Subject: Slide module for our positioning machines

Hello,

We build small positioning machines for drilling, gluing and test work. We need a single-axis linear slide module to replace the axes that we now make one at a time. We expect to use 1,200 a year.

The stroke is 200 mm. Lying flat, the slide carries 150 kg. Standing upright it lifts 80 kg, with the centre of mass up to 50 mm above the mounting face. Full loads move slowly; light ones should reach 400 mm/s. Positions should repeat within 0.1 mm.

Without its motor the module may be at most 520 mm long, 150 mm wide and 100 mm high, and weigh 9 kg. It bolts to a flat table with M6 screws from below, at places that differ from machine to machine. Our fixture plates bolt on top with M6 screws. They are often larger than the module and must pass over everything fixed, the motor flange included. We add limit sensors along the sides with M4 screws.

We supply the motors, and either size must fit:
- NEMA 34: 86 mm flange, 73.025 mm spigot, M5 on a 69.6 mm square, shaft 14 mm by 32 to 37 mm.
- NEMA 23: 57 mm flange, 38.1 mm spigot, M4 on a 47.14 mm square, shaft 6.35 or 8 mm by 20.6 mm.

The larger motor gives 2 N m running and 4.5 N m stalled. Both run to 3,000 rpm.

The machines stand in dry dust and chips at 5 to 40 °C. If the controls fail, the ends of travel must catch 150 kg coasting flat at 200 mm/s, and hold the stalled larger motor with the upright load bearing down.

Works cost should be near €220 without the motor. Our plant mills, turns, grinds, welds and bends sheet. Our regular suppliers cover castings, forgings, profiles, plastics and rubber, heat treatment, coatings and catalogue motion parts.

Regards,
Purchasing and Engineering

The designer's answer:

**What has to be pushed, and by what**

Upright, 80 kg weighs 785 N. Flat, 150 kg presses down with 1,471 N. The larger motor has 2 N m to give while running.

A toothed belt is cheap and fast, but even on a 25 mm pulley 785 N needs 785 × 0.0125 = 9.8 N m, so it wants a reducer. A ball screw does without one. With a 20 mm lead and 90% efficiency it would take 2.8 N m, which is too much. With a 5 mm lead, 400 mm/s means 4,800 rpm, which is too fast. A 10 mm lead needs 785 × 0.010 / (2π × 0.9) = 1.4 N m and 2,400 rpm, so the drive is direct.

I take a rolled SFS1610 screw of class C7; the cost aim rules out a ground one. Its core is 12.8 mm and it runs free for about 360 mm. Treated as pinned at both ends, it buckles at π² × 206,000 × 1,318 / 360² = 21 kN and whips near 12,000 rpm. Neither limits us.

**Keeping dust out from above**

The fixture plate must pass over everything, yet the screw and guides need a roof. Bellows would do it, but folded to a fifth of their open length they need about 54 mm at the far end, where I otherwise leave 10. The module would grow to some 508 mm, with a wearing part on top.

Instead the carriage gets two upright wings, and a fixed cover lies between them. The cover's skirts hang in troughs in the carriage. The gaps are 1.35 to 2.2 mm and nothing rubs. The wing tops stand at 87.5 mm, 3.5 mm above the cover.

The screw axis lies 43 mm up, half of the 86 mm motor flange. The flange then reaches down to the table level and no further, and its top at 86 mm stays 1.5 mm under the fixture plate.

**The bed**

A steel bed is stiff but heavy. The base section has about 1,600 mm², so in aluminium it weighs 1,600 × 442 × 2.7 × 10⁻⁶ = 1.9 kg. Steel would add 3.6 kg and break the 9 kg limit. At 1,200 a year, extrusion dies pay, and the slots for M6 table nuts and M4 sensor nuts come with the profile. That serves the cost aim better than milling from solid. Base, walls, cover and carriage are therefore 6063-T6 extrusions, sawn, milled where they mate, and anodised.

A single deep channel would save a joint. But its lips, 72 mm apart, would overhang the rail seats, which reach 42.5 mm from the middle, so no straight cutter could finish them. I split the channel into a flat base and two side walls. The walls stand in grooves and are screwed from below after the rails are set.

**Guides and saddle**

Two bought 15 mm profile rails lie 70 mm apart, each with two blocks at 57 mm pitch. Flat, a block carries 1,471 / 4 = 368 N on average. Upright, the load's centre is 94.5 mm from the screw axis, so it pitches the slider with 785 × 0.0945 = 74 N m. That is 74 / 0.057 / 2 = 650 N per block, which is why each rail gets two.

A saddle milled from 6061-T6 joins the blocks, the nut and the carriage. All four block seats are cut in one pass, and the nut's seat is bored from them. The left rail lies against a ledge; the right one has 0.5 mm of room to be set parallel.

The carriage is weakest in its 5 mm legs beside the troughs. With half of the 150 kg on each wing, the stress is 735 × 14 / (134 × 5² / 6) = 18 MPa.

**Holding the screw, and fitting two motors**

If the fixed bearings sat in the motor plate, they would take the place of the motor recess. I put them in their own block behind the coupling, as a pair of 7001 angular contact bearings. A cap clamps the outer rings; a lock nut and two C45 spacers clamp the inner ones.

Thrust toward the motor goes through the cap. A stall gives 4.5 × 0.9 × 2π / 0.010 = 2,545 N. The cap's four M4 screws, tightened to 0.8 N m, clamp with about 1 kN each and hold it.

The far bearing, a 16100, can slide 1 mm in the end plate. From 20 to 40 °C the aluminium outgrows the screw by 11.5 × 10⁻⁶ × 360 × 20 = 0.08 mm. At the far end of the stroke the nut's flange stands 13 mm from this bearing, too close for the screw to bend to an offset. The end plate therefore floats 0.15 mm on its dowels until the nut has centred it.

The motor plate takes the NEMA 34 on its face and the NEMA 23 on the floor of a 4 mm recess. The bought jaw coupling is rated at 7.4 N m. It clamps on a 22 mm screw stub, and sits 8 mm nearer the motor for the short NEMA 23 shaft. The screw hub is bored 10 mm and the motor hub to suit the shaft.

**The ends of travel**

The length adds up from the motor face: 98 mm to the back of the bearing block, 8 mm of bumper, 120 mm of saddle, 214 mm of travel, 10 mm of bumper and 14 mm of end plate. That makes 464 mm, with 7 mm of overrun at each end of the stroke.

In a stall with the upright load bearing down, a pair of bumpers takes 2,545 + 785 = 3,330 N. They are nitrile rubber of 90 Shore A, made to our shape. I estimate 4.3 mm of squeeze at the block and 4.1 mm at the far end. At 4.5 mm metal meets metal: the saddle on a land of the block, or the flat heads of the flange screws on the end plate.

**Building it and greasing it**

Dowels and rails go on the base first, then the bearing block with its bearings. The saddle, blocks and screw are joined on the bench and run on from the far end. The right rail is tightened while the slider runs to and fro. The lock nut, coupling and walls follow, then the end plate, tightened with the slider at the far end of its stroke. The motor plate and carriage come next, and the cover last, once a motor's shaft is clamped.

The nut is greased through a plugged hole in the end plate. The module has no cables or hoses; the machine brings the sensors and their leads.

**Check against the brief**

- Stroke 200 mm: met, with 214 mm between bumpers.
- Size: met, at 465.5 × 135 × 87.5 mm with the grease plug, against 520 × 150 × 100 mm.
- Mass 9 kg: met by estimate, about 7.3 kg; to be weighed.
- 150 kg flat, 80 kg upright: the torque is met for a steady lift, 1.4 of the larger motor's 2 N m. Speeding up at 1 m/s² takes 1.7 N m, and the drag of seals and preload, still to be measured, comes on top. Carrying the load is to be tested; I haven't worked out the lives of guides, ball screw and bearings, which must be done before release.
- 400 mm/s: met for screw speed, at 2,400 of the motors' 3,000 rpm; to be tested with the motor.
- Repeating within 0.1 mm: to be tested.
- Both motors: met, with at least 11.5 mm of shaft gripped, on the shortest NEMA 34 shaft. The larger flange's lower edge lies level with the table with nothing to spare, so the table should end before the motor or be recessed there. Whether the tables allow this is still to be asked of the buyer.
- M6 table screws, M4 sensors, M6 fixture screws, plate above everything fixed: met. The four M4 nuts supplied lie in the right-hand slot; nuts for the left one go in only with an end plate off.
- Dust: to be tested. The cover is a gap seal, not a tight one.
- 5 to 40 °C: met for the screw's expansion. The bumpers are to be tested at both temperatures.
- Catching 150 kg at 200 mm/s: to be tested. The load brings 3.0 J, and a rotor of 0.0002 kg m² acts like 79 kg more and adds 1.6 J. I estimate 5.6 J for the weaker pair.
- Holding the stall: to be tested. Taken about its lower screws, the end plate loads each upper one with 3,330 × 54 / 44 / 2 = 2.0 kN. In open screw ports these would take only 2 N m and clamp with 2 kN, which leaves no margin before the joint opens. The walls' upper lips are therefore solid, 8 mm thick and tapped at their ends, so that the screws take 4.3 N m and clamp with 4.3 / (0.2 × 5) = 4.3 kN each. The same 2.0 kN pulls each wall along the base. Its six M3 screws clamp with 0.9 / (0.2 × 3) = 1.5 kN each, and at a friction of 0.2 they grip with 1.8 kN. A wall may thus slip a few tenths of a millimetre, until its screws bear on their holes. Even if only two do, they see 2,040 / 2 / 5 = 204 MPa of shear, about half of what breaks a stainless screw of class 70. The slip itself stays open: each wall needs eight such screws, which grip with 2.4 kN, and the model has only six.
- €220: not costed; suppliers' quotes and our plant's hours have to be added up first. The extrusions, rolled screw and catalogue guides serve it.

Some weak spots remain, and Purchasing and Engineering have yet to say whether their limits, motor brakes and upkeep can cover them. At 400 mm/s, 150 kg carries 12 J, more than the bumpers take, so the machine's limits must brake it. The screw runs backward under load, so an upright axis needs a motor with a brake. The guide blocks are greased with the cover off. Under a fitted fixture plate the cover only draws out endwise, and the end plate must then be centred again. Before the end plate or the motor comes off an upright axis, its load must be taken off or propped, since a stop or the brake goes with it.

design.py (build123d, millimetres) builds the pieces and their assembly, and ends with product, the parts list, where each made piece names the folder of its shop programs. Its other words: bodies: what moves as one, the first standing still; joins: how the copies of a body hold; joints: a tree, each at 0 in the pose drawn; flexible: thin and springy; stops: copies that meet at the end of a range; couples: gears, screws, belts and cables; order: each copy with the way it comes from, and how far; show: about six seconds of the product at work; beside: lies by the product; part_of: the larger machine; carries: the load of its use; yearly: how many are made in a year; spec: the ratings, loads, sizes and flows of such a product; tools: tool points with their payload; unit: two parts of one bought reducer or screw. Part 1 of 2:

FILE: design.py
from math import cos, radians, sin, tan

from build123d import *


# Heights (_Z) count from the underside, places along the travel (_Y) from the motor face.
# Outlines are right halves, from the middle round to the middle: (x, z) or (x, z, corner radius).
WIDTH = 120
HALF = WIDTH / 2
AXIS_Z = 43
EDGE = 0.4  # broken edges
LEAD_IN = 0.5  # mouths of bores and ends of shafts
FIT = 0.02  # play of a sliding fit, interference of a pressed one

# Metric threads: pitch, clearance hole; screw heads: diameter, height, key
PITCH = {3: 0.5, 4: 0.7, 5: 0.8, 6: 1.0}
CLEAR = {3: 3.4, 4: 4.5, 5: 5.5}
CAP_HEAD = {3: (5.5, 3, 2.5), 4: (7, 4, 3), 5: (8.5, 5, 4)}
BUTTON_HEAD = {3: (5.7, 1.65, 2), 4: (7.6, 2.2, 2.5)}
LOW_HEAD = {5: (9, 1.5, 3)}
PAN_HEAD = {4: (7, 2.6)}
SUNK_HEAD = {3: 5.5}
DRILL_POINT = 140

# End plates
PLATE_T = 11
PAD_T, PAD_Z = 3, 74.5  # raised pad that enters the channel and the cover
PLATE_FULL = PLATE_T + PAD_T
ROOF_X, EAVE_Z, CROWN_Z = 54, 79, 84
ROOF = [(ROOF_X, EAVE_Z, 5), (30.5, 82.3, 5.5), (28, CROWN_Z, 2), (0, CROWN_Z)]
PLATE_LIFT = 0.2  # only the base bears on the table
FLANK = [(HALF, PLATE_LIFT, 1), (HALF, 18.5), (HALF - 0.5, 20), (HALF - 0.5, 36.5), (HALF, 38), (HALF, 47, 2), (ROOF_X, 53, 6)]
FOOT_X, RELIEF_Z, RELIEF_RAMP = 19.5, 1, 3  # the underside is relieved between two feet
PLATE_CBORE = (9.5, 5.5)
PLATE_DOWEL, PLATE_DOWEL_DEPTH = (41, 5.5), 7  # two in each end of the base: they put the motor plate on the screw's axis, and clock the end plate
END_DOWEL_HOLE_D = 4.3  # the end plate floats on its dowels until the ball nut has centred its bearing
NEMA34_PILOT, NEMA34_SQUARE, RECESS_DEPTH, RECESS_EDGE = 73.06, 69.6, 4, 0.3  # NEMA 34 motor face; bored H7 for a spigot of 73.025
NEMA23_PILOT, NEMA23_SQUARE = 38.14, 47.14  # NEMA 23 motor face, on the floor of the recess; bored H7 for a spigot of 38.1
LOBE_SQUARE, LOBE_D = 51, 12  # room for the corners of a NEMA 23 flange

# Base, and the two side walls that stand in its grooves
BASE_L = 442
BASE_Y = PLATE_T
LENGTH = BASE_L + 2 * PLATE_T
FLOOR_Z, SEAT_Z, LEDGE_Z = 14, 16, 18.5
SEAT_X, SEAT_THREAD = 26.5, 11  # inner edge of the rail seats, and length of their threads
SEAT_PLAY = 0.5  # the left rail lies against its ledge, the right one is set parallel to it
SIDE_T, SHOULDER_T = 3.5, 2.5
SHOULDER_Z = 48.5
WALL_IN, WALL_OUT, WALL_Z, WALL_UNDER_Z = 36, 44, 61, 51.5  # the solid lip leaves 1.5 on either side of an M5 thread
UPPER_PORT, LOWER_PORT, PORT_THREAD = (40, 55.5), (47, 11.5), 17
SEAM_Z, SEAM_BEVEL = 19, 1  # base and wall meet in a V along each side
WALL_FOOT_IN, WALL_FOOT_OUT, WALL_FOOT_T, GROOVE_Z, WALL_PLAY = 50, 57.8, 5, 14.5, 0.2
WALL_SCREW_X, WALL_SCREW_PITCH, WALL_CBORE = 53, 80, (6.5, 3.3)  # six from below in each wall
SLOT_Z, SLOT_MOUTH, SLOT_W, SLOT_LIP, SLOT_DEPTH = 8.5, 4.5, 7.3, 1.5, 4.2  # sensor slots for DIN 562 M4 nuts
MOUNT_X, MOUNT_MOUTH, MOUNT_W, MOUNT_LIP, MOUNT_DEPTH = 23, 6.6, 10.5, 3, 8.5  # mounting slots for DIN 557 M6 nuts
SENSOR_NUTS_Y = [420, 428, 436, 444]
BASE_FOOT_X = 17  # both lips of a mounting slot lie on the table
MOUNT_NUTS_Y = [LENGTH / 2 + step for step in (-180, 0, 180)]

# Cover; fitted, it lies between the end plates on two screws at each end, its skirts in the troughs
COVER_L = BASE_L - 0.2
COVER_T, SKIRT_Z = 1.8, 60
LINING, BOSS_ROOTS_Z = [(29.8, 80.6, 7), (27.4, CROWN_Z - COVER_T, 1)], (77.5, 78.8)
COVER_PORT, COVER_BOSS_D, COVER_SLIT, COVER_THREAD = (46, 76.6), 6.5, 1.3, 11
CRADLE_D, CRADLE_RISE = 8.5, 0.8  # notches in the pads, raised to bear the bosses in line with their screws

# Guides: EGR15U rails with EGH15CA blocks
RAIL_X, RAIL_Y, RAIL_L, RAIL_W, RAIL_H = 35, 100, 340, 15, 12.5
RAIL_PITCH, RAIL_CBORE = 60, (7.5, 5.3)
RAIL_HOLES = [32.5 + k * RAIL_PITCH for k in range(6)]
GUIDE_W, GUIDE_H, GUIDE_UNDER, GUIDE_STEEL_L, GUIDE_CAP_L, GUIDE_HOLES = 34, 24, 4.5, 39.8, 8.5, 26
GUIDE_THREAD, GUIDE_PORT_Z = 6, 18.5
GUIDE_TOP_Z = SEAT_Z + GUIDE_H
LEDGE_X = RAIL_X + RAIL_W / 2

# Carriage
CARRIAGE_Y, CARRIAGE_L = 159, 134
DECK_X, DECK_Z, DECK_UNDER_Z = 50, 72, 64
LEG_X, KEEL_Z, TROUGH_Z = 45, 51.5, 58.5
WING_IN, WING_OUT, WING_Z = 56, 67.5, 87.5
PAYLOAD_X, PAYLOAD_PITCH, PAYLOAD_THREAD = 61.5, 53, 14
FLAG_Z, FLAG_PITCH = 68.5, 15
DECK_SCREW_X, DECK_SCREWS_Y, DECK_CBORE = 27.5, [183, 233, 283], (9.5, 5.3)

# Saddle
SADDLE_Y = 173
SADDLE_L = CARRIAGE_Y + CARRIAGE_L - SADDLE_Y
POST_FOOT, POST_TOP_X = (24, 51), 16.5  # two posts beside the nut's flange end flush with the deck, and meet the bumpers with it
NECK_X, NECK_PLAY, SHELF_X, SHELF_Z, STEM_Z = 33.5, 0.05, 55, 45, 23
STEM_X = RAIL_X - GUIDE_W / 2  # the blocks lie against the stem
SADDLE_BORE = 22
DECK_THREAD, FLANGE_THREAD = 11, 12
GUIDES_Y = [201, 258]
NECK_CBORE, SHELF_CBORE = (7.5, 9), (8, 2.3)

# Ball screw SFS1610: two starts; the nut has a DIN 69051 flange, ordered with its four corner holes and the grease port between them
SCREW_D, LEAD, STARTS, GROOVE_R, ROOT_D = 15, 10, 2, 1.65, 12.8
NUT_D, NUT_L, FLANGE_D, FLANGE_T, FLANGE_FLATS, FLANGE_PCD = 28, 47, 48, 10, 40, 38
NUT_SEAT_DEPTH = NUT_L - FLANGE_T + 2  # bored H7 from the seats of the guide blocks, it centres the nut
NUT_PORT_R, NUT_PORT_ANGLE, NUT_PORT_DEPTH = FLANGE_D / 2 - 0.6, 3, 6  # the tilt leaves room for a nozzle on the guide's nipple below
NUT_PORT = Rot(0, 0, -NUT_PORT_ANGLE) * Pos(NUT_PORT_R, 0, FLANGE_T / 2) * Rot(0, 90, 0)
ELBOW_W, ELBOW_H, ELBOW_AXIS, ELBOW_REACH, ELBOW_HEAD_D, ELBOW_THREAD = 9, 13, 9, 14, 6.5, 5  # DIN 71412 C M6
GREASE_HOLE_D = 12  # at the far stop the elbow enters this hole in the end plate, where a slim coupler reaches it from outside
PLUG_L, PLUG_HEAD_D, PLUG_T, PLUG_SQUEEZE = 4, 15, 1.5, 0.2
JOURNAL_D, STUB_D, LOCK_PITCH, LOCK_THREAD_L = 12, 10, 1, 12
STUB_Y, STUB_L = 60, 22  # its root and length; it ends 1 short of a motor shaft of 37
CLIP_T, CLIP_GROOVE_D, TAIL_L = 1, 9.6, 11  # DIN 471 10 x 1
TAIL_SOCKET = (5, 6)  # a hexagon key holds the screw while the lock nut is tightened

# Fixed bearing block: a pair of 7001 between two seals
BLOCK_Y, BLOCK_T, BLOCK_X, BLOCK_Z = 74, 24, 24, 61
EAR_X, EAR_Z, TONGUE_X, TONGUE_Z = 42, 36.5, 25, 14.4
EAR_SCREW_X, EAR_SCREWS_Y = 32.5, [79, 90]
DOWEL_D, DOWEL_L, DOWEL_X, DOWEL_PILOT = 4, 12, 12, (3.8, 7.5)  # tight in the base, sliding in the block
BEARING_D, BEARING_W, RING_T = 28, 8, 2.55
FLOATING_SEAT, CLIP_ROOM = (BEARING_D, BEARING_W + 1), (22, TAIL_L + 1)  # in the end plate the bearing floats by 1
SEAL_D, SEAL_W, SEAL_SEAT, LIP_D = 22, 3, 4, 19
SEAL_SQUEEZE, LIP_SQUEEZE = 0.15, 0.2  # on the radius
SPACER_D, SPACER_L, RING_EDGE = 16, 6, 0.3
CAP_W, CAP_T, CAP_CORNER, CAP_SCREWS, CAP_THREAD = 34, 3, 4, 25, 10
BEARING_SEAT, CAP_GAP = 18, 0.8  # the cap bears on the outer rings alone: with a matched pair 0.5 under size it is still 0.3 off the block
SPIGOT_L = BEARING_SEAT - 2 * BEARING_W + CAP_GAP
ANVIL_X, ANVIL_Z = 16, (20, 32)  # hard stop on the back of the block, below the screw
NOTCH_D, NOTCH_DEPTH, NOTCH_Z = 10.5, 4.3, 30.5  # room in the ears for the guides' nipples
LOCK_D, LOCK_L, LOCK_FLATS, LOCK_ANGLE, COLLAR_D, COLLAR_L = 23, 9, 19, 100, 18, 3
SET_SCREW_AT = (LOCK_L + COLLAR_L) / 2
LOCK_PAD_D, LOCK_PAD_T = 3.2, 1.5

# Jaw coupling, 30 x 40, ordered with the bore of the motor's shaft. It is clamped on the stub where that shaft fills its hub:
# for a NEMA 34 (14 x 32 to 37) against the stub's root, for a NEMA 23 (6.35 or 8 x 20.6) 8 nearer the motor. Either is gripped over 11.5 or more.
MOTORS = {"NEMA 34": (14, 0), "NEMA 23": (6.35, 8), "NEMA 23, thick shaft": (8, 8)}  # bore, and distance from the stub's root
MOTOR_SHAFT_D, COUPLING_SHIFT = MOTORS["NEMA 34"]
COUPLING_D, COUPLING_L, COUPLING_ANGLE = 30, 40, 112
HUB_L, JAW_L, JAW_ANGLE, JAW_BORE = 14, 11, 50, 19
SLIT_W, CLAMP_X, CLAMP_SEAT, CLAMP_SEAT_W = 1, 10.5, 4, 7.5
SPIDER_L = COUPLING_L - 2 * HUB_L
SPIDER_D, SPIDER_PRELOAD, SPIDER_DRAFT = 29.6, 0.15, 1
SPIDER_RING_D, SPIDER_BORE = 18.5, 14.5  # both shafts may reach into it

# Bumpers of 90 Shore A: base diameter, tip diameter, length; place across and height.
# A stall at 4.5 N m with 80 kg bearing down, 3330 N in all, squeezes the block pair by 4.3 and the end pair by 4.1.
END_BUMPER, END_BUMPER_AT = (15, 11, 10), (25.5, 65.5)
BLOCK_BUMPER, BLOCK_BUMPER_AT = (11.5, 9.5, 8), (17.5, 54)
SQUEEZE = 4.5  # then the saddle meets the anvil, or the flat heads of the four flange screws meet the end plate
BUMPER_RECESS_D, BUMPER_THREAD, BUMPER_NIP = 6, 8, 0.3
SLEEVE_D, SLEEVE_BORE, END_SLEEVE_L, BLOCK_SLEEVE_L = 4.5, 3.2, 3, 1  # their screws tighten on sleeves, and lie deeper than the squeeze

# Places that follow
PAD_Y = LENGTH - PLATE_FULL
SHOULDER_Y = BLOCK_Y + BLOCK_T
BEARINGS_Y = [BLOCK_Y + BEARING_SEAT - k * BEARING_W for k in (2, 1)]
CAP_Y = BEARINGS_Y[0] - SPIGOT_L
LOCK_Y = BEARINGS_Y[0] - SPACER_L
COUPLING_Y = STUB_Y - COUPLING_SHIFT - COUPLING_L
FLANGE_Y = SADDLE_Y + SADDLE_L + END_BUMPER[2] - SQUEEZE - LOW_HEAD[5][1] - FLANGE_T
POST_L = SADDLE_Y + SADDLE_L - FLANGE_Y
ANVIL_T = BLOCK_BUMPER[2] - SQUEEZE
TRAVEL = [SHOULDER_Y + BLOCK_BUMPER[2] - SADDLE_Y, PAD_Y - END_BUMPER[2] - CARRIAGE_Y - CARRIAGE_L]
STROKE = 200
OVERRUN = (TRAVEL[1] - TRAVEL[0] - STROKE) / 2  # from each end of the stroke to the bumpers
COVER_LIES_X = 400


def both(x, *rest):
    """A place on the left and its twin on the right."""
    return [(-x, *rest), (x, *rest)]


def square(side, z=0):
    return [place for up in (-1, 1) for place in both(side / 2, z + up * side / 2)]


def polar(r, angle):
    return r * cos(radians(angle)), r * sin(radians(angle))


# Hole patterns: (x, z) on end faces, (x, y) in plan
PORTS = both(*UPPER_PORT) + both(*LOWER_PORT)
FLANGE_SCREWS = square(2 * polar(FLANGE_PCD / 2, 45)[0], AXIS_Z)
ELBOW_X, ELBOW_RISE = polar(NUT_PORT_R + ELBOW_AXIS, NUT_PORT_ANGLE)
GREASE_HOLE = (-ELBOW_X, AXIS_Z + ELBOW_RISE)  # as seen from outside the end plate
RAIL_SCREWS = [place for y in RAIL_HOLES for place in both(RAIL_X, RAIL_Y + y)]
EAR_SCREWS = [place for y in EAR_SCREWS_Y for place in both(EAR_SCREW_X, y)]
DOWELS = both(DOWEL_X, BLOCK_Y + BLOCK_T / 2)
NOTCHES = both(RAIL_X, SHOULDER_Y - NOTCH_DEPTH + NOTCH_D / 2)
WALL_SCREWS = [place for k in range(6) for place in both(WALL_SCREW_X, LENGTH / 2 + (k - 2.5) * WALL_SCREW_PITCH)]
DECK_SCREWS = [place for y in DECK_SCREWS_Y for place in both(DECK_SCREW_X, y)]
GUIDES = [place for y in GUIDES_Y for place in both(RAIL_X, y)]
GUIDE_ROWS = [y + way * GUIDE_HOLES / 2 for y in GUIDES_Y for way in (-1, 1)]
NECK_SCREWS = [place for y in GUIDE_ROWS for place in both(RAIL_X - GUIDE_HOLES / 2, y)]
SHELF_SCREWS = [place for y in GUIDE_ROWS for place in both(RAIL_X + GUIDE_HOLES / 2, y)]
PAYLOAD_HOLES = [place for k in (-1, 0, 1) for place in both(PAYLOAD_X, CARRIAGE_L / 2 + k * PAYLOAD_PITCH)]
FLAG_HOLES = [(CARRIAGE_L / 2 + way * FLAG_PITCH / 2, FLAG_Z) for way in (-1, 1)]


# ---------------------------------------------------------------- planes, sketches and hole features

def front(y=0):
    """A face that looks toward the motor; its coordinates are x and z."""
    return Plane.XZ.offset(-y)


def back(y):
    """A face that looks away from the motor; its coordinates are -x and z."""
    return Plane((0, y, 0), x_dir=(-1, 0, 0), z_dir=(0, 1, 0))


def top(z, start_y=0):
    """A face that looks up, on a piece that starts at start_y along the travel."""
    return Plane((0, -start_y, z))


def outline(corners):
    with BuildSketch() as sketch:
        Polygon(*[corner[:2] for corner in corners], align=None)
        for x, y, radius in (corner for corner in corners if len(corner) == 3):
            fillet(sketch.vertices().sort_by_distance((x, y, 0))[0], radius)
    return sketch.sketch


def symmetric(half):
    right = [corner for corner in half if corner[0]]
    return outline(right + [(-x, *rest) for x, *rest in reversed(right)])


def turned(corners):
    """A solid of revolution about z, from (radius, z) corners."""
    with BuildPart() as part:
        with BuildSketch(Plane.XZ):
            add(outline(corners))
        revolve(axis=Axis.Z)
    return part.part


def bored(*steps, lead=LEAD_IN, point=False):
    """The room of a hole below z = 0: (diameter, depth) steps under a chamfered mouth."""
    corners, z = [(0, 0)] + [(steps[0][0] / 2 + lead, 0)] * (lead > 0), lead
    for d, depth in steps:
        corners += [(d / 2, -z), (d / 2, -depth)]
        z = depth
    return turned(corners + [(0, -z - point * steps[-1][0] / 2 / tan(radians(DRILL_POINT / 2)))])


def tapped(d, depth):
    """A blind tapped hole, drilled three pitches past its thread."""
    return bored((d, depth), (d - PITCH[d], depth + 3 * PITCH[d]), lead=EDGE, point=True)


def countersunk(d, depth):
    return bored((CLEAR[d], depth), lead=(SUNK_HEAD[d] - CLEAR[d]) / 2)


def dowel_hole(d, depth=DOWEL_L / 2):
    return bored((d, depth), DOWEL_PILOT, lead=EDGE, point=True)


def t_slot(mouth, width, lip, depth):
    """A slot whose mouth is at the origin and which goes in along +y."""
    return symmetric([(mouth / 2, -1), (mouth / 2, lip, EDGE), (width / 2, lip, EDGE), (width / 2, depth, EDGE)])


def screw_port(d, slit):
    """An extruded port at the core size of its tap, open toward +x."""
    with BuildSketch() as sketch:
        Circle((d - PITCH[d]) / 2)
        Rectangle(1.5 * d, slit, align=(Align.MIN, Align.CENTER))
    return sketch.sketch


def relief(foot_x, stock=0):
    return [(0, RELIEF_Z), (foot_x - RELIEF_RAMP, RELIEF_Z), (foot_x + stock * RELIEF_RAMP / RELIEF_Z, -stock)]


def base_section(stock=0):
    """The bed; stock is what the extrusion carries under its feet and on the rail seats and their ledges."""
    inner, outer = WALL_FOOT_IN - WALL_PLAY, WALL_FOOT_OUT + WALL_PLAY
    with BuildSketch() as sketch:
        add(symmetric([
            *relief(BASE_FOOT_X, stock), (HALF - 0.6 - stock, -stock), (HALF, 0.6), (HALF, SEAM_Z - SEAM_BEVEL), (HALF - SEAM_BEVEL, SEAM_Z),
            (outer, SEAM_Z, EDGE), (outer, GROOVE_Z, EDGE), (inner, GROOVE_Z, EDGE), (inner, LEDGE_Z, EDGE),
            (LEDGE_X - stock, LEDGE_Z), (LEDGE_X - stock, SEAT_Z + stock), (SEAT_X, SEAT_Z + stock), (SEAT_X, FLOOR_Z, 1), (0, FLOOR_Z)]))
        for side in (-1, 1):
            with Locations(Location((side * HALF, SLOT_Z), side * 90)):
                add(t_slot(SLOT_MOUTH, SLOT_W, SLOT_LIP, SLOT_DEPTH), mode=Mode.SUBTRACT)
            with Locations((side * MOUNT_X, 0)):
                add(t_slot(MOUNT_MOUTH, MOUNT_W, MOUNT_LIP, MOUNT_DEPTH), mode=Mode.SUBTRACT)
    return sketch.sketch


def wall_section():
    """The right wall: foot, side, shoulder, and the solid lip that is tapped at its ends."""
    inside, under, neck = HALF - SIDE_T, SHOULDER_Z - SHOULDER_T, WALL_OUT - SHOULDER_T
    seam, foot = SEAM_Z + WALL_PLAY, GROOVE_Z + WALL_FOOT_T
    with BuildSketch() as sketch:
        add(outline([
            (WALL_FOOT_IN, GROOVE_Z, 0.6), (WALL_FOOT_OUT, GROOVE_Z, 0.6), (WALL_FOOT_OUT, seam, EDGE), (HALF - SEAM_BEVEL, seam), (HALF, seam + SEAM_BEVEL),
            (HALF, SHOULDER_Z - 3, 2), (HALF - 3, SHOULDER_Z, 2), (WALL_OUT, SHOULDER_Z, 2), (WALL_OUT, WALL_Z, 0.6),
            (WALL_IN, WALL_Z, 1), (WALL_IN, WALL_UNDER_Z, 0.6), (neck, WALL_UNDER_Z - 1.5, 1), (neck, under, 1), (inside, under, 1.5),
            (inside, foot + 3, 2), (inside - 1.5, foot, EDGE), (WALL_FOOT_IN, foot, EDGE)]))
    return sketch.sketch


def cover_section():
    (x, z), boss, skirt = COVER_PORT, COVER_BOSS_D / 2, ROOF_X - COVER_T
    with BuildSketch() as sketch:
        add(symmetric([(ROOF_X, SKIRT_Z), *ROOF]))
        add(symmetric([(skirt, SKIRT_Z), (skirt, BOSS_ROOTS_Z[0], 2), (x + boss, BOSS_ROOTS_Z[0], 0.8), (x + boss, z - boss, 2.5),
                       (x - boss, z - boss, 2.5), (x - boss, BOSS_ROOTS_Z[1], 0.8), *LINING]), mode=Mode.SUBTRACT)
        with Locations(both(*COVER_PORT)):
            add(screw_port(3, COVER_SLIT), rotation=-90, mode=Mode.SUBTRACT)
        fillet(sketch.vertices().group_by(Axis.Y)[0], 0.6)
    return sketch.sketch


def carriage_section(stock=0):
    """Deck, troughs for the cover's skirts, and wings; stock lies on the wing tops and in the saddle's seat."""
    seat = NECK_X + NECK_PLAY - stock
    return symmetric([
        (seat, DECK_UNDER_Z - stock), (seat, DECK_UNDER_Z - 1), (LEG_X, DECK_UNDER_Z - 1, 1), (LEG_X, KEEL_Z, 1.5),
        (WING_OUT, KEEL_Z, 7), (WING_OUT, WING_Z + stock), (WING_IN, WING_Z + stock), (WING_IN, TROUGH_Z, 1.5),
        (DECK_X, TROUGH_Z, 1.5), (DECK_X, DECK_Z, 2), (0, DECK_Z)])


def plate_outline():
    return symmetric([*relief(FOOT_X, -PLATE_LIFT), *FLANK, *ROOF])


def pad_outline():
    """It enters the channel clear of base and walls, guides the cover's skirts and cradles its bosses."""
    side, arm, skirt = WALL_IN - 0.5, WALL_Z + 0.5, ROOF_X - COVER_T - 0.3
    wide, neck = HALF - SIDE_T - 1, WALL_OUT - SHOULDER_T - 1
    low, under, lip = GROOVE_Z + WALL_FOOT_T + 1, SHOULDER_Z - SHOULDER_T - 1, WALL_UNDER_Z - 2
    with BuildSketch() as sketch:
        add(symmetric([(SEAT_X - 3, FLOOR_Z + 0.3, 2), (SEAT_X + 6, low, 3), (wide, low, 3), (wide, under, 2), (neck, under, 2.2),
                       (neck, lip, 1), (side, lip, 3), (side, arm, 2.2), (skirt, arm, 1), (skirt, PAD_Z, 2)]))
        with Locations(both(COVER_PORT[0], COVER_PORT[1] + CRADLE_RISE)):
            Circle(CRADLE_D / 2, mode=Mode.SUBTRACT)
    return sketch.sketch


def recess_outline():
    with BuildSketch() as sketch:
        with Locations((0, AXIS_Z)):
            Circle(NEMA34_PILOT / 2)
        with Locations(square(LOBE_SQUARE, AXIS_Z)):
            Circle(LOBE_D / 2)
    return sketch.sketch


def block_outline():
    return symmetric([(TONGUE_X, TONGUE_Z), (TONGUE_X, SEAT_Z), (EAR_X, SEAT_Z), (EAR_X, EAR_Z, 1.5), (BLOCK_X, EAR_Z), (BLOCK_X, BLOCK_Z, 3)])


def anvil_outline():
    """The land that the saddle's stem meets when the bumpers are spent."""
    return symmetric([(ANVIL_X, z, 2) for z in ANVIL_Z])


def post_outline():
    """The right post on the far end of the saddle."""
    return outline([POST_FOOT, (NECK_X, POST_FOOT[1]), (NECK_X, DECK_UNDER_Z), (POST_TOP_X, DECK_UNDER_Z)])


def sector(angle, reach):
    with BuildSketch() as sketch:
        Polygon((0, 0), polar(reach, -angle / 2), polar(reach, angle / 2), align=None)
    return sketch.sketch


def clamp_seat():
    """The notch for the head of a hub's screw, open to the rim."""
    with BuildSketch() as sketch:
        SlotCenterPoint((COUPLING_D / 2, HUB_L / 2), (CLAMP_X, HUB_L / 2), CLAMP_SEAT_W)
    return sketch.sketch


def jaws_outline():
    with BuildSketch() as sketch:
        with PolarLocations(0, 2, 90):
            add(sector(JAW_ANGLE, COUPLING_D))
        Circle(JAW_BORE / 2, mode=Mode.SUBTRACT)
        Circle(COUPLING_D / 2, mode=Mode.INTERSECT)
    return sketch.sketch


# ---------------------------------------------------------------- made pieces

def make_base():
    with BuildPart() as part:
        with BuildSketch(front()):
            add(base_section())
            with Locations((LEDGE_X, SEAT_Z)):
                Rectangle(SEAT_PLAY, LEDGE_Z - SEAT_Z, align=Align.MIN, mode=Mode.SUBTRACT)
        extrude(amount=-BASE_L)
        for d, places in ((4, RAIL_SCREWS), (5, EAR_SCREWS)):
            with Locations(top(SEAT_Z, BASE_Y)), Locations(places):
                add(tapped(d, SEAT_THREAD), mode=Mode.SUBTRACT)
        with Locations(top(0, BASE_Y)), Locations(WALL_SCREWS):
            add(bored(WALL_CBORE, (CLEAR[3], GROOVE_Z), lead=EDGE), rotation=(180, 0, 0), mode=Mode.SUBTRACT)
        with Locations(top(FLOOR_Z, BASE_Y)), Locations(DOWELS):
            add(dowel_hole(DOWEL_D - FIT), mode=Mode.SUBTRACT)
        with Locations(front(), back(BASE_L)):
            with Locations(both(*LOWER_PORT)):
                add(tapped(5, PORT_THREAD), mode=Mode.SUBTRACT)
            with Locations(both(*PLATE_DOWEL)):
                add(bored((DOWEL_D - FIT, DOWEL_L / 2), lead=EDGE, point=True), mode=Mode.SUBTRACT)
    return part.part


def make_side_wall():
    """The right one; turned end for end, it is the left."""
    with BuildPart() as part:
        with BuildSketch(front()):
            add(wall_section())
        extrude(amount=-BASE_L)
        with Locations(top(GROOVE_Z + WALL_FOOT_T, BASE_Y)), Locations(WALL_SCREWS[1::2]):
            Hole(3 / 2, WALL_FOOT_T)
        for end, place in zip((back(BASE_L), front()), both(*UPPER_PORT)):
            with Locations(end), Locations(place):
                add(tapped(5, PORT_THREAD), mode=Mode.SUBTRACT)
    return part.part


def make_cover():
    with BuildPart() as part:
        with BuildSketch(front()):
            add(cover_section())
        extrude(amount=-COVER_L)
        with Locations(front(), back(COVER_L)), Locations(both(*COVER_PORT)):
            add(bored((3, COVER_THREAD), lead=EDGE), mode=Mode.SUBTRACT)
    return part.part


def plate_blank():
    """What both end plates share: the outer face at y = 0, the pad toward +y."""
    with BuildPart() as part:
        with BuildSketch(front()):
            add(plate_outline())
        extrude(amount=-PLATE_T)
        chamfer(part.faces().filter_by(Axis.Y).edges(), EDGE)
        with BuildSketch(front(PLATE_T)):
            add(pad_outline())
        extrude(amount=-PAD_T)
        chamfer(part.faces().sort_by(Axis.Y)[-1].edges(), EDGE)
        with Locations(front()):
            with Locations(PORTS):
                add(bored(PLATE_CBORE, (CLEAR[5], PLATE_T), lead=RECESS_EDGE), mode=Mode.SUBTRACT)
            with Locations(both(*COVER_PORT)):
                add(countersunk(3, PLATE_T), mode=Mode.SUBTRACT)
    return part.part


def make_motor_plate():
    with BuildPart() as part:
        add(plate_blank())
        with BuildSketch(front()):
            add(recess_outline())
        extrude(amount=-RECESS_DEPTH, mode=Mode.SUBTRACT)
        chamfer(part.faces().sort_by(Axis.Y)[0].inner_wires().sort_by(SortBy.LENGTH)[-1].edges(), RECESS_EDGE)
        with Locations(back(PLATE_T)), Locations(both(*PLATE_DOWEL)):
            add(dowel_hole(DOWEL_D + FIT, PLATE_DOWEL_DEPTH), mode=Mode.SUBTRACT)
        with Locations(front()), Locations(square(NEMA34_SQUARE, AXIS_Z)):
            add(bored((5, PLATE_FULL), lead=EDGE), mode=Mode.SUBTRACT)
        with Locations(front(RECESS_DEPTH)):
            with Locations((0, AXIS_Z)):
                add(bored((NEMA23_PILOT, PLATE_FULL)), mode=Mode.SUBTRACT)
            with Locations(square(NEMA23_SQUARE, AXIS_Z)):
                add(bored((4, PLATE_FULL), lead=EDGE), mode=Mode.SUBTRACT)
    return part.part


def make_end_plate():
    with BuildPart() as part:
        add(plate_blank())
        with Locations(back(PLATE_T)), Locations(both(*PLATE_DOWEL)):
            add(bored((END_DOWEL_HOLE_D, PLATE_DOWEL_DEPTH), lead=EDGE, point=True), mode=Mode.SUBTRACT)
        with Locations(back(PLATE_FULL)):
            with Locations((0, AXIS_Z)):
                add(bored(FLOATING_SEAT, CLIP_ROOM), mode=Mode.SUBTRACT)
            with Locations(both(*END_BUMPER_AT)):
                add(tapped(3, BUMPER_THREAD), mode=Mode.SUBTRACT)
        with Locations(front()), Locations(GREASE_HOLE):
            add(bored((GREASE_HOLE_D, PLATE_FULL)), mode=Mode.SUBTRACT)
    return part.part


def make_carriage():
    with BuildPart() as part:
        with BuildSketch(front()):
            add(carriage_section())
        extrude(amount=-CARRIAGE_L)
        chamfer(part.faces().filter_by(Axis.Y).edges() + part.edges().filter_by(Axis.Y).group_by(Axis.Z)[-1], EDGE)
        with Locations(top(WING_Z)), Locations(PAYLOAD_HOLES):
            add(tapped(6, PAYLOAD_THREAD), mode=Mode.SUBTRACT)
        with Locations(top(DECK_Z, CARRIAGE_Y)), Locations(DECK_SCREWS):
            add(bored(DECK_CBORE, (CLEAR[5], DECK_Z - DECK_UNDER_Z), lead=EDGE), mode=Mode.SUBTRACT)
        with Locations(Plane.YZ.offset(WING_OUT)), Locations(FLAG_HOLES):  # for a sensor flag
            add(bored((4, WING_OUT - WING_IN), lead=EDGE), mode=Mode.SUBTRACT)
    return part.part


def make_saddle():
    with BuildPart() as part:
        with BuildSketch(front()):
            add(symmetric([(STEM_X, STEM_Z), (STEM_X, GUIDE_TOP_Z), (SHELF_X, GUIDE_TOP_Z), (SHELF_X, SHELF_Z), (NECK_X, SHELF_Z), (NECK_X, DECK_UNDER_Z)]))
        extrude(amount=POST_L - SADDLE_L)
        with BuildSketch(front(SADDLE_L)):
            add(post_outline())
            mirror(about=Plane.YZ)
        extrude(amount=POST_L)
        along = part.edges().filter_by(Axis.Y).group_by(Axis.Z)
        chamfer(along[0] + along[-1].group_by(SortBy.LENGTH)[-1], EDGE)
        with Locations(back(SADDLE_L - POST_L)):
            with Locations((0, AXIS_Z)):
                add(bored((NUT_D, NUT_SEAT_DEPTH), (SADDLE_BORE, SADDLE_L)), mode=Mode.SUBTRACT)
            with Locations(FLANGE_SCREWS):
                add(tapped(5, FLANGE_THREAD), mode=Mode.SUBTRACT)
        with Locations(front()), Locations((0, AXIS_Z)):
            add(bored((SADDLE_BORE, SADDLE_L / 2)), mode=Mode.SUBTRACT)
        with Locations(top(DECK_UNDER_Z, SADDLE_Y)):
            with Locations(DECK_SCREWS):
                add(tapped(5, DECK_THREAD), mode=Mode.SUBTRACT)
            with Locations(NECK_SCREWS):
                add(bored(NECK_CBORE, (CLEAR[4], DECK_UNDER_Z - GUIDE_TOP_Z), lead=0), mode=Mode.SUBTRACT)
        with Locations(top(SHELF_Z, SADDLE_Y)), Locations(SHELF_SCREWS):
            add(bored(SHELF_CBORE, (CLEAR[4], SHELF_Z - GUIDE_TOP_Z), lead=0), mode=Mode.SUBTRACT)
    return part.part


def make_bearing_block():
    with BuildPart() as part:
        with BuildSketch(front()):
            add(block_outline())
        extrude(amount=-BLOCK_T)
        with BuildSketch(back(BLOCK_T)):
            add(anvil_outline())
        extrude(amount=ANVIL_T)
        with Locations(front()):
            with Locations((0, AXIS_Z)):
                add(bored((BEARING_D, BEARING_SEAT), (SEAL_D, BEARING_SEAT + SEAL_SEAT), (LIP_D, BLOCK_T)), mode=Mode.SUBTRACT)
            with Locations(square(CAP_SCREWS, AXIS_Z)):
                add(tapped(4, CAP_THREAD), mode=Mode.SUBTRACT)
        with Locations(back(BLOCK_T)), Locations(both(*BLOCK_BUMPER_AT)):
            add(tapped(3, BUMPER_THREAD), mode=Mode.SUBTRACT)
        with Locations(top(EAR_Z, BLOCK_Y)), Locations(EAR_SCREWS):
            Hole(CLEAR[5] / 2, EAR_Z - SEAT_Z)
        with Locations(top(EAR_Z, BLOCK_Y)), Locations(NOTCHES):
            Hole(NOTCH_D / 2, EAR_Z - NOTCH_Z)
        with Locations(top(TONGUE_Z, BLOCK_Y)), Locations(DOWELS):
            add(dowel_hole(DOWEL_D + FIT), rotation=(180, 0, 0), mode=Mode.SUBTRACT)
    return part.part


def make_bearing_cap():
    """The flange stands on z = 0; the spigot below it clamps the outer rings and holds the seal."""
    with BuildPart() as part:
        with BuildSketch():
            RectangleRounded(CAP_W, CAP_W, CAP_CORNER)
        extrude(amount=CAP_T)
        with BuildSketch():
            Circle((BEARING_D - FIT) / 2)
        extrude(amount=-SPIGOT_L)
        chamfer(part.edges().sort_by(Axis.Z)[0], EDGE)
        with Locations((0, 0, -SPIGOT_L)):
            add(bored((SEAL_D, SEAL_SEAT), (LIP_D, SPIGOT_L + CAP_T)), rotation=(180, 0, 0), mode=Mode.SUBTRACT)
        with Locations(top(CAP_T)), Locations(square(CAP_SCREWS)):
            Hole(CLEAR[4] / 2, CAP_T)
    return part.part


def ring(outer, inner, length, edge=RING_EDGE):
    with BuildPart() as part:
        with BuildSketch():
            Circle(outer / 2)
            if inner:
                Circle(inner / 2, mode=Mode.SUBTRACT)
        extrude(amount=length)
        if edge:
            chamfer(part.edges().filter_by(GeomType.CIRCLE), edge)
    return part.part


def make_spacer():
    return ring(SPACER_D, JOURNAL_D + FIT, SPACER_L)


def bumper(base_d, tip_d, length, sleeve_l):
    """A rubber cone; the screw's head lies sunk below its tip, and nips its floor."""
    hole, recess, floor = SLEEVE_D / 2, BUMPER_RECESS_D / 2, sleeve_l + BUMPER_NIP
    return turned([(hole, 0), (base_d / 2, 0), (tip_d / 2, length, 0.8), (recess + 0.15, length, 0.5), (recess, floor), (hole, floor)])


def make_end_bumper():
    return bumper(*END_BUMPER, END_SLEEVE_L)


def make_block_bumper():
    return bumper(*BLOCK_BUMPER, BLOCK_SLEEVE_L)


# ---------------------------------------------------------------- bought pieces

def grooved(length):
    """A slice of the rolled shaft, one lead long at most."""
    track = ROOT_D / 2 + GROOVE_R
    with BuildPart() as groove:
        with BuildLine():
            Helix(LEAD, LEAD, track)
        with BuildSketch(Plane.XZ), Locations((track, 0)):
            Circle(GROOVE_R)
        sweep(is_frenet=True)
    with BuildPart() as part:
        Cylinder(SCREW_D / 2, length, rotation=(0, 0, 90), align=(Align.CENTER, Align.CENTER, Align.MIN))
        for start in range(-STARTS, STARTS + 1):
            with Locations((0, 0, start * LEAD / STARTS)):
                add(groove.part, mode=Mode.SUBTRACT)
    return part.solid()


def make_ball_screw():
    """Along z, from the shoulder of the fixed journal."""
    length = PAD_Y - SHOULDER_Y
    turns, rest = divmod(length, LEAD)
    turn, last = grooved(LEAD), Pos(0, 0, turns * LEAD) * grooved(rest)
    journal, stub = JOURNAL_D / 2, STUB_D / 2
    step, tip, clip, tail = STUB_Y - SHOULDER_Y, STUB_Y - SHOULDER_Y - STUB_L, length + BEARING_W, length + TAIL_L
    drive_end = turned([(0, tip), (stub - LEAD_IN, tip), (stub, tip + LEAD_IN), (stub, step), (journal - LEAD_IN, step),
                        (journal, step + LEAD_IN), (journal, 0), (0, 0)])
    far_end = socketed([(0, length), (stub, length), (stub, clip), (CLIP_GROOVE_D / 2, clip), (CLIP_GROOVE_D / 2, clip + CLIP_T + 0.1),
                        (stub, clip + CLIP_T + 0.1), (stub, tail - LEAD_IN), (stub - LEAD_IN, tail), (0, tail)], *TAIL_SOCKET)
    return drive_end.solid().fuse(*[Pos(0, 0, k * LEAD) * turn for k in range(turns)], last, far_end.solid(), glue=True)


def make_ball_nut():
    """The flange stands on z = 0, the body lies below."""
    with BuildPart() as part:
        add(ring(FLANGE_D, 0, FLANGE_T, LEAD_IN))
        Box(FLANGE_D + 2, FLANGE_FLATS, 3 * FLANGE_T, mode=Mode.INTERSECT)
        Cylinder((NUT_D - FIT) / 2, NUT_L - FLANGE_T, align=(Align.CENTER, Align.CENTER, Align.MAX))
        chamfer(part.edges().sort_by(Axis.Z)[0], 1)
        Hole(SCREW_D / 2 + 0.05)
        with PolarLocations(FLANGE_PCD / 2, 4, 45):
            Hole(CLEAR[5] / 2)
        with Locations(NUT_PORT):
            Cylinder(ELBOW_W, 2, align=(Align.CENTER, Align.CENTER, Align.MIN), mode=Mode.SUBTRACT)
            Hole(6 / 2, NUT_PORT_DEPTH)
    return part.part


def make_lock_nut():
    """M12 x 1; it bears on z = 0, and its set screw lies in the corner along +x."""
    bore, collar, rim = JOURNAL_D / 2, COLLAR_D / 2, LOCK_D / 2
    with BuildPart() as part:
        add(turned([(bore, 0), (collar - EDGE, 0), (collar, EDGE), (collar, COLLAR_L), (rim - EDGE, COLLAR_L), (rim, COLLAR_L + EDGE),
                    (rim, LOCK_L - EDGE), (rim - EDGE, LOCK_L), (bore, LOCK_L)]))
        Box(LOCK_FLATS, LOCK_FLATS, 2 * LOCK_L, rotation=(0, 0, 45), mode=Mode.INTERSECT)
        with Locations(Plane.YZ.offset(rim)), Locations((0, SET_SCREW_AT)):
            Hole(4 / 2, rim)
    return part.part


def make_lock_pad():
    return ring(LOCK_PAD_D, 0, LOCK_PAD_T, 0)


def hub(bore):
    """A clamp hub: its back on z = 0, two jaws on top, the slit along +x, the screw's head toward -y."""
    with BuildPart() as part:
        add(ring(COUPLING_D, bore, HUB_L, 0))
        chamfer(part.edges().group_by(Axis.Z)[0], LEAD_IN)
        with BuildSketch(top(HUB_L)):
            add(jaws_outline())
        extrude(amount=JAW_L)
        chamfer(part.edges().group_by(Axis.Z)[-1], EDGE)
        Box(COUPLING_D, SLIT_W, HUB_L, align=(Align.MIN, Align.CENTER, Align.MIN), mode=Mode.SUBTRACT)
        with BuildSketch(front(-CLAMP_SEAT)):
            add(clamp_seat())
        extrude(amount=COUPLING_D / 2, mode=Mode.SUBTRACT)
        with Locations(front(-CLAMP_SEAT)), Locations((CLAMP_X, HUB_L / 2)):
            add(bored((CLEAR[4], CLAMP_SEAT), (4, COUPLING_D), lead=0), mode=Mode.SUBTRACT)
    return part.part


def make_screw_hub():
    return hub(STUB_D)


def make_motor_hub():
    return hub(MOTOR_SHAFT_D)


def make_spider():
    """Four legs, fullest at the parting line z = 0, where they are wider than the gaps between the jaws."""
    gap = 90 - JAW_ANGLE
    with BuildPart() as part:
        with BuildSketch():
            with PolarLocations(-SPIDER_PRELOAD / sin(radians(gap / 2)), 4):
                add(sector(gap, COUPLING_D))
            Circle(SPIDER_D / 2, mode=Mode.INTERSECT)
            Circle(SPIDER_RING_D / 2)
            Circle(SPIDER_BORE / 2, mode=Mode.SUBTRACT)
        extrude(amount=SPIDER_L / 2)
        draft(part.faces().filter_by(Axis.Z, reverse=True), Plane.XY, SPIDER_DRAFT)
        mirror(about=Plane.XY)
    return part.part


def nipple_head(z):
    return [(1.6, z), (1.6, z + 1), (2.3, z + 2, 1), (1.3, z + 3.5), (0, z + 3.5)]


def make_nut_nipple():
    """An M6 elbow; its head looks along -x."""
    root, tip, ball, neck = ELBOW_W / 2, ELBOW_REACH, ELBOW_HEAD_D / 2, 2.4
    with BuildPart() as part:
        Box(ELBOW_W, ELBOW_W, ELBOW_H, align=(Align.CENTER, Align.CENTER, Align.MIN))
        chamfer(part.edges(), LEAD_IN)
        Cylinder(6 / 2, ELBOW_THREAD, align=(Align.CENTER, Align.CENTER, Align.MAX))
        with Locations((0, 0, ELBOW_AXIS)):
            add(turned([(0, root), (ball, root), (ball, tip - 7), (neck, tip - 5.5), (neck, tip - 4), (ball, tip - 3), (ball, tip - 2), (2, tip), (0, tip)]),
                rotation=(0, -90, 0))
    return part.part


def make_grease_plug():
    """Its head stands on z = 0, its hollow shank lies below."""
    rim, head = GREASE_HOLE_D / 2 + PLUG_SQUEEZE, PLUG_HEAD_D / 2
    return turned([(0, 0), (rim - PLUG_T, 0), (rim - PLUG_T, -PLUG_L), (rim - LEAD_IN, -PLUG_L), (rim, LEAD_IN - PLUG_L), (rim, 0),
                   (head, 0), (head, PLUG_T, 1), (0, PLUG_T)])


def make_guide_nipple():
    with BuildPart() as part:
        with BuildSketch():
            RegularPolygon(3, 6, major_radius=False)
        extrude(amount=2)
        add(turned([(0, -4), (2, -4), (2, 2), *nipple_head(2)]))
    return part.part


def rail_section(play=0):
    side, high = RAIL_W / 2 + play, RAIL_H + play
    return symmetric([(side - 0.4, 0), (side, 0.4), (side, 3.5), (side - 2, 5.5), (side - 2, 7.2, 1), (side, 9), (side, high - 1.7), (side - 1.4, high - 1.4, 1), (side - 1.7, high)])


def make_guide_rail():
    with BuildPart() as part:
        with BuildSketch(front()):
            add(rail_section())
        extrude(amount=-RAIL_L)
        with Locations([(0, y, RAIL_H) for y in RAIL_HOLES]):
            add(bored(RAIL_CBORE, (CLEAR[4], RAIL_H), lead=0.3), mode=Mode.SUBTRACT)
    return part.part


def guide_section(inset):
    with BuildSketch() as sketch:
        add(symmetric([(GUIDE_W / 2 - inset, GUIDE_UNDER, 1), (GUIDE_W / 2 - inset, GUIDE_H - inset, 1)]))
        add(rail_section(0.04), mode=Mode.SUBTRACT)
    return sketch.sketch


def make_guide_block():
    with BuildPart() as part:
        with BuildSketch(front()):
            add(guide_section(0))
        extrude(amount=GUIDE_STEEL_L / 2, both=True)
        with Locations(top(GUIDE_H)), Locations(square(GUIDE_HOLES)):
            Hole(4 / 2, GUIDE_THREAD + 1)
    return part.part


def make_guide_end_cap():
    """Ball return and wiper of a block, from its end face toward +y."""
    with BuildPart() as part:
        with BuildSketch(front()):
            add(guide_section(0.4))
        extrude(amount=-GUIDE_CAP_L)
        with Locations(back(GUIDE_CAP_L)), Locations((0, GUIDE_PORT_Z)):
            Hole(4 / 2, 5.5)
    return part.part


def make_inner_ring(bore):
    return ring(bore + 2 * RING_T, bore, BEARING_W)


def make_outer_ring(bore):
    """With the balls, cage and shields, which lie a little below its faces."""
    with BuildPart() as part:
        add(ring(BEARING_D, BEARING_D - 2 * RING_T, BEARING_W))
        with Locations((0, 0, LEAD_IN)):
            add(ring(BEARING_D - RING_T, bore + 2 * RING_T + 0.1, BEARING_W - 2 * LEAD_IN, 0))
    return part.part


def make_shaft_seal():
    outer, lip = SEAL_D / 2 + SEAL_SQUEEZE, SPACER_D / 2 - LIP_SQUEEZE
    return turned([(lip + 0.4, 0), (outer, 0, 0.3), (outer, SEAL_W, 0.3), (outer - 1, SEAL_W), (outer - 1, 1), (lip + 1.1, 1), (lip + 0.7, SEAL_W - 0.3), (lip, SEAL_W - 0.3), (lip, SEAL_W - 1)])


def make_circlip():
    with BuildPart() as part:
        with BuildSketch():
            with Locations((0, -0.4)):
                Circle(CLIP_GROOVE_D / 2 + 1.4)
            with Locations(both(2, 6.2)):
                Circle(1.6)
                Circle(0.75, mode=Mode.SUBTRACT)
            Circle(CLIP_GROOVE_D / 2, mode=Mode.SUBTRACT)
            Rectangle(1, CLIP_GROOVE_D, align=(Align.CENTER, Align.MIN), mode=Mode.SUBTRACT)
        extrude(amount=CLIP_T)
    return part.part


def make_sleeve(length):
    return ring(SLEEVE_D, SLEEVE_BORE, length, 0)


def make_square_nut(d, side, height):
    with BuildPart() as part:
        Box(side, side, height, align=(Align.CENTER, Align.CENTER, Align.MIN))
        chamfer(part.edges(), 0.3)
        Hole(d / 2)
    return part.part


def shank(d, length, up_to=0):
    return [(0, -length), (0.38 * d, -length), (d / 2, 0.12 * d - length), (d / 2, up_to)]


def socketed(corners, key, depth):
    with BuildPart() as part:
        add(turned(corners))
        with BuildSketch(top(corners[-1][1])):
            RegularPolygon(key / 2, 6, major_radius=False)
        extrude(amount=-depth, mode=Mode.SUBTRACT)
    return part.part


def make_cap_screw(d, length, heads=CAP_HEAD):
    head, high, key = heads[d]
    return socketed([*shank(d, length), (head / 2, 0), (head / 2, high, d / 10), (0, high)], key, 0.7 * key)


def make_button_screw(d, length):
    head, high, key = BUTTON_HEAD[d]
    return socketed([*shank(d, length), (head / 2, 0), (head / 2, 0.15 * high), (0.38 * head, 0.75 * high, d / 2), (0.22 * head, high), (0, high)], key, 0.6 * high)


def make_set_screw(d, length):
    return socketed([*shank(d, length), (0, 0)], d / 2, 0.4 * length)


def cross_recessed(corners, d):
    crown = corners[-1][1]
    with BuildPart() as part:
        add(turned(corners))
        with BuildSketch(Plane.XZ, Plane.YZ):
            add(symmetric([(0.15 * d, crown - 0.55 * d), (0.55 * d, crown)]))
        extrude(amount=d / 8, both=True, mode=Mode.SUBTRACT)
    return part.part


def make_pan_screw(d, length):
    head, high = PAN_HEAD[d]
    return cross_recessed([*shank(d, length), (head / 2, 0), (head / 2, high, 0.4 * d), (0, high)], d)


def make_sunk_screw(d, length):
    """The top of the head is z = 0."""
    return cross_recessed([*shank(d, length, (d - SUNK_HEAD[d]) / 2), (SUNK_HEAD[d] / 2, 0), (0, 0)], d)


# ---------------------------------------------------------------- assembly

def away(y, x=0, z=AXIS_Z, angle=0):
    """A round piece with its z along the travel, away from the motor; its x lies at angle above +x."""
    return Pos(x, y, z) * Rot(0, -angle, 0) * Rot(-90, 0, 0)


def toward(y, x=0, z=AXIS_Z, angle=0):
    """The same, with its z toward the motor."""
    return Pos(x, y, z) * Rot(0, -angle, 0) * Rot(90, 0, 0)

if __name__ == "__main__":
    rail, guide, guide_cap, guide_nipple = make_guide_rail(), make_guide_block(), make_guide_end_cap(), make_guide_nipple()
    fixed_inner, fixed_outer = make_inner_ring(JOURNAL_D), make_outer_ring(JOURNAL_D)
    wall, spacer, seal, dowel = make_side_wall(), make_spacer(), make_shaft_seal(), ring(DOWEL_D, 0, DOWEL_L, EDGE)
    end_bumper, block_bumper = make_end_bumper(), make_block_bumper()
    sensor_nut, mount_nut = make_square_nut(4, 7, 2.2), make_square_nut(6, 10, 5)
    end_sleeve, block_sleeve = make_sleeve(END_SLEEVE_L), make_sleeve(BLOCK_SLEEVE_L)
    button3x8, button3x10, m3x16 = make_button_screw(3, 8), make_button_screw(3, 10), make_cap_screw(3, 16)
    m4x12, m4x16, m4x20 = make_cap_screw(4, 12), make_cap_screw(4, 16), make_cap_screw(4, 20)
    m5x12, m5x20, m5x30 = make_cap_screw(5, 12), make_cap_screw(5, 20), make_cap_screw(5, 30)
    button4x8, low5x20 = make_button_screw(4, 8), make_cap_screw(5, 20, LOW_HEAD)
    sunk3x20, pan4x12 = make_sunk_screw(3, 20), make_pan_screw(4, 12)

    screw_hub_at = toward(COUPLING_Y + COUPLING_L, angle=COUPLING_ANGLE)
    motor_hub_at = away(COUPLING_Y, angle=COUPLING_ANGLE - 90)
    clamp_at = Pos(CLAMP_X, -CLAMP_SEAT, HUB_L / 2) * Rot(90, 0, 0)
    lock_at = toward(LOCK_Y, angle=LOCK_ANGLE)
    cover_at = Pos(COVER_LIES_X, BASE_Y, -SKIRT_Z)

    assembly = Compound(children=[
        Pos(0, BASE_Y, 0) * make_base(),  # Base-1
        Pos(0, BASE_Y + BASE_L, 0) * Rot(0, 0, 180) * wall,  # Side wall-1
        Pos(0, BASE_Y, 0) * wall,  # Side wall-2
        *[Pos(x, y, WALL_CBORE[1]) * Rot(180, 0, 0) * m3x16 for x, y in WALL_SCREWS],  # Wall screw
        Location() * make_motor_plate(),  # Motor plate-1
        Pos(0, LENGTH, 0) * Rot(0, 0, 180) * make_end_plate(),  # End plate-1
        *[toward(PLATE_CBORE[1], x, z) * m5x20 for x, z in PORTS],  # Plate screw
        *[away(LENGTH - PLATE_CBORE[1], x, z) * m5x20 for x, z in PORTS],  # Plate screw
        away(LENGTH, ELBOW_X, AXIS_Z + ELBOW_RISE) * make_grease_plug(),  # Grease plug-1
        *[Pos(HALF - SLOT_LIP, y, SLOT_Z - (SLOT_W - 7) / 2) * Rot(0, -90, 0) * sensor_nut for y in SENSOR_NUTS_Y],  # Sensor nut
        *[Pos(x, y, MOUNT_LIP) * mount_nut for row in MOUNT_NUTS_Y for x, y in both(MOUNT_X, row)],  # Mounting nut
        *[Pos(x, y, SEAT_Z) * rail for x, y in both(RAIL_X, RAIL_Y)],  # Guide rail
        *[Pos(x, y, SEAT_Z + RAIL_H - RAIL_CBORE[1]) * m4x16 for x, y in RAIL_SCREWS],  # Rail screw

        *[Pos(x, y, FLOOR_Z - DOWEL_L / 2) * dowel for x, y in DOWELS],  # Dowel
        *[away(y - DOWEL_L / 2, x, z) * dowel for y in (BASE_Y, BASE_Y + BASE_L) for x, z in both(*PLATE_DOWEL)],  # Dowel
        Pos(0, BLOCK_Y, 0) * make_bearing_block(),  # Bearing block-1
        *[Pos(x, y, EAR_Z) * m5x30 for x, y in EAR_SCREWS],  # Block screw
        *[away(y) * fixed_outer for y in BEARINGS_Y],  # Fixed bearing outer ring
        *[away(y) * fixed_inner for y in BEARINGS_Y],  # Fixed bearing inner ring
        away(BEARINGS_Y[0] - SEAL_SEAT) * seal,  # Shaft seal-1
        toward(BEARINGS_Y[1] + BEARING_W + SEAL_SEAT) * seal,  # Shaft seal-2
        toward(CAP_Y) * make_bearing_cap(),  # Bearing cap-1
        *[toward(CAP_Y - CAP_T, x, z) * pan4x12 for x, z in square(CAP_SCREWS, AXIS_Z)],  # Cap screw
        away(PAD_Y) * make_outer_ring(STUB_D),  # Floating bearing outer ring-1
        away(PAD_Y) * make_inner_ring(STUB_D),  # Floating bearing inner ring-1
        away(PAD_Y + BEARING_W) * make_circlip(),  # Circlip-1
        *[away(SHOULDER_Y, x, z) * block_bumper for x, z in both(*BLOCK_BUMPER_AT)],  # Block bumper
        *[toward(PAD_Y, x, z) * end_bumper for x, z in both(*END_BUMPER_AT)],  # End bumper
        *[away(SHOULDER_Y, x, z) * block_sleeve for x, z in both(*BLOCK_BUMPER_AT)],  # Short sleeve
        *[toward(PAD_Y, x, z) * end_sleeve for x, z in both(*END_BUMPER_AT)],  # Long sleeve
        *[away(SHOULDER_Y + BLOCK_SLEEVE_L, x, z) * button3x8 for x, z in both(*BLOCK_BUMPER_AT)],  # Block bumper screw
        *[toward(PAD_Y - END_SLEEVE_L, x, z) * button3x10 for x, z in both(*END_BUMPER_AT)],  # End bumper screw

        away(SHOULDER_Y) * make_ball_screw(),  # Ball screw-1
        *[away(y) * spacer for y in (LOCK_Y, SHOULDER_Y - SPACER_L)],  # Spacer
        lock_at * make_lock_nut(),  # Lock nut-1
        lock_at * Pos(JOURNAL_D / 2, 0, SET_SCREW_AT) * Rot(0, 90, 0) * make_lock_pad(),  # Lock pad-1
        lock_at * Pos(LOCK_D / 2, 0, SET_SCREW_AT) * Rot(0, 90, 0) * make_set_screw(4, 4),  # Set screw-1
        screw_hub_at * make_screw_hub(),  # Screw hub-1
        toward(COUPLING_Y + COUPLING_L / 2, angle=COUPLING_ANGLE + 45) * make_spider(),  # Spider-1
        motor_hub_at * make_motor_hub(),  # Motor hub-1
        *[place * clamp_at * m4x12 for place in (screw_hub_at, motor_hub_at)],  # Clamp screw

        *[Pos(x, y, SEAT_Z) * guide for x, y in GUIDES],  # Guide block
        *[Pos(x, y, SEAT_Z) * Rot(0, 0, end) * Pos(0, GUIDE_STEEL_L / 2, 0) * guide_cap for x, y in GUIDES for end in (0, 180)],  # Guide end cap
        *[away(y + GUIDE_STEEL_L / 2 + GUIDE_CAP_L, x, SEAT_Z + GUIDE_PORT_Z) * guide_nipple for x, y in GUIDES[2:]],  # Guide nipple
        *[toward(y - GUIDE_STEEL_L / 2 - GUIDE_CAP_L, x, SEAT_Z + GUIDE_PORT_Z) * guide_nipple for x, y in GUIDES[:2]],  # Guide nipple
        Pos(0, SADDLE_Y, 0) * make_saddle(),  # Saddle-1
        *[Pos(x, y, DECK_UNDER_Z - NECK_CBORE[1]) * m4x20 for x, y in NECK_SCREWS],  # Inner guide screw
        *[Pos(x, y, SHELF_Z - SHELF_CBORE[1]) * button4x8 for x, y in SHELF_SCREWS],  # Outer guide screw
        away(FLANGE_Y) * make_ball_nut(),  # Ball nut-1
        away(FLANGE_Y) * NUT_PORT * make_nut_nipple(),  # Nut nipple-1
        *[away(FLANGE_Y + FLANGE_T, x, z) * low5x20 for x, z in FLANGE_SCREWS],  # Flange screw
        Pos(0, CARRIAGE_Y, 0) * make_carriage(),  # Carriage-1
        *[Pos(x, y, DECK_Z - DECK_CBORE[1]) * m5x12 for x, y in DECK_SCREWS],  # Carriage screw

        cover_at * make_cover(),  # Cover-1
        *[cover_at * toward(-PLATE_T, x, z) * sunk3x20 for x, z in both(*COVER_PORT)],  # Cover screw
        *[cover_at * away(COVER_L + PLATE_T, x, z) * sunk3x20 for x, z in both(*COVER_PORT)],  # Cover screw
    ])


def copies(name, last, first=1):
    return [f"{name}-{k}" for k in range(first, last + 1)]


def made(folder, material, finish, **more):
    return {"folder": folder, "material": material, "finish": finish, **more}


def thread(d, start, end, male=False, pitch=None):
    return {"male": male, "d": d, "pitch": pitch or PITCH[d], "from": list(start), "to": list(end)}


def put(names, way, travel):
    return {"put": [names] if isinstance(names, str) else names, "from": way, "travel": travel}


def radial(angle):
    x, z = polar(1, angle)
    return [x, 0, z]


UP, DOWN, MOTOR_END, FAR_END = [0, 0, 1], [0, 0, -1], [0, -1, 0], [0, 1, 0]
EXTRUDED, PLATE, STEEL, ANODISED = "aluminium 6063-T6", "aluminium 6061-T6", "steel C45", "anodised aluminium"
GUIDE_SET = "linear guide EGR15U rail with two EGH15CA blocks, class H"
SCREW_SET = "ball screw SFS1610 C7 with flanged nut, ends and flange machined to order"
COUPLING = f"jaw coupling 30 x 40, 7.4 N m, clamp hubs bored {STUB_D} and {MOTOR_SHAFT_D}, open-centre spider"
LOCK_NUT = "square bearing lock nut M12 x 1, 19 across flats, with copper pad"
FIXED_BEARING = "angular contact ball bearing 7001A DF, 12 x 28 x 8"
FLOATING_BEARING = "deep groove ball bearing 16100-ZZ, 10 x 28 x 8"
CLAMP_THREAD = thread(4, (CLAMP_X, SLIT_W / 2, HUB_L / 2), (CLAMP_X, COUPLING_D / 3, HUB_L / 2))
PAYLOAD_KG, LIFT_KG = 150, 80

product = {
    "name": "QMF120 ball screw linear slide module",
    "yearly": 1200,
    "pieces": {
        "Base": made("base", EXTRUDED, ANODISED),
        "Side wall": made("side_wall", EXTRUDED, ANODISED),
        "Cover": made("cover", EXTRUDED, ANODISED),
        "Carriage": made("carriage", EXTRUDED, ANODISED),
        "Motor plate": made("motor_plate", PLATE, ANODISED),
        "End plate": made("end_plate", PLATE, ANODISED),
        "Saddle": made("saddle", PLATE, ANODISED),
        "Bearing block": made("bearing_block", PLATE, ANODISED),
        "Bearing cap": made("bearing_cap", PLATE, ANODISED),
        "Spacer": made("spacer", STEEL, "blackened steel"),
        "End bumper": made("end_bumper", "rubber NBR", "black rubber"),
        "Block bumper": made("block_bumper", "rubber NBR", "black rubber"),
        "Ball screw": {"bought": SCREW_SET, "material": "steel", "finish": "polished steel", "grams": 470,
                       "threads": [thread(JOURNAL_D, (0, 0, STUB_Y - SHOULDER_Y + LOCK_THREAD_L), (0, 0, STUB_Y - SHOULDER_Y), True, LOCK_PITCH)]},
        "Ball nut": {"bought": SCREW_SET, "material": "steel", "finish": "steel", "grams": 220,
                     "threads": [thread(6, NUT_PORT.position, (NUT_PORT * Pos(0, 0, -NUT_PORT_DEPTH)).position)]},
        "Lock nut": {"bought": LOCK_NUT, "material": STEEL, "finish": "blackened steel",
                     "threads": [thread(JOURNAL_D, (0, 0, 0), (0, 0, LOCK_L), pitch=LOCK_PITCH),
                                 thread(4, (LOCK_D / 2, 0, SET_SCREW_AT), (JOURNAL_D / 2, 0, SET_SCREW_AT))]},
        "Lock pad": {"bought": LOCK_NUT, "material": "copper", "finish": "copper"},
        "Screw hub": {"bought": COUPLING, "material": PLATE, "finish": ANODISED, "threads": [CLAMP_THREAD]},
        "Motor hub": {"bought": COUPLING, "material": PLATE, "finish": ANODISED, "threads": [CLAMP_THREAD]},
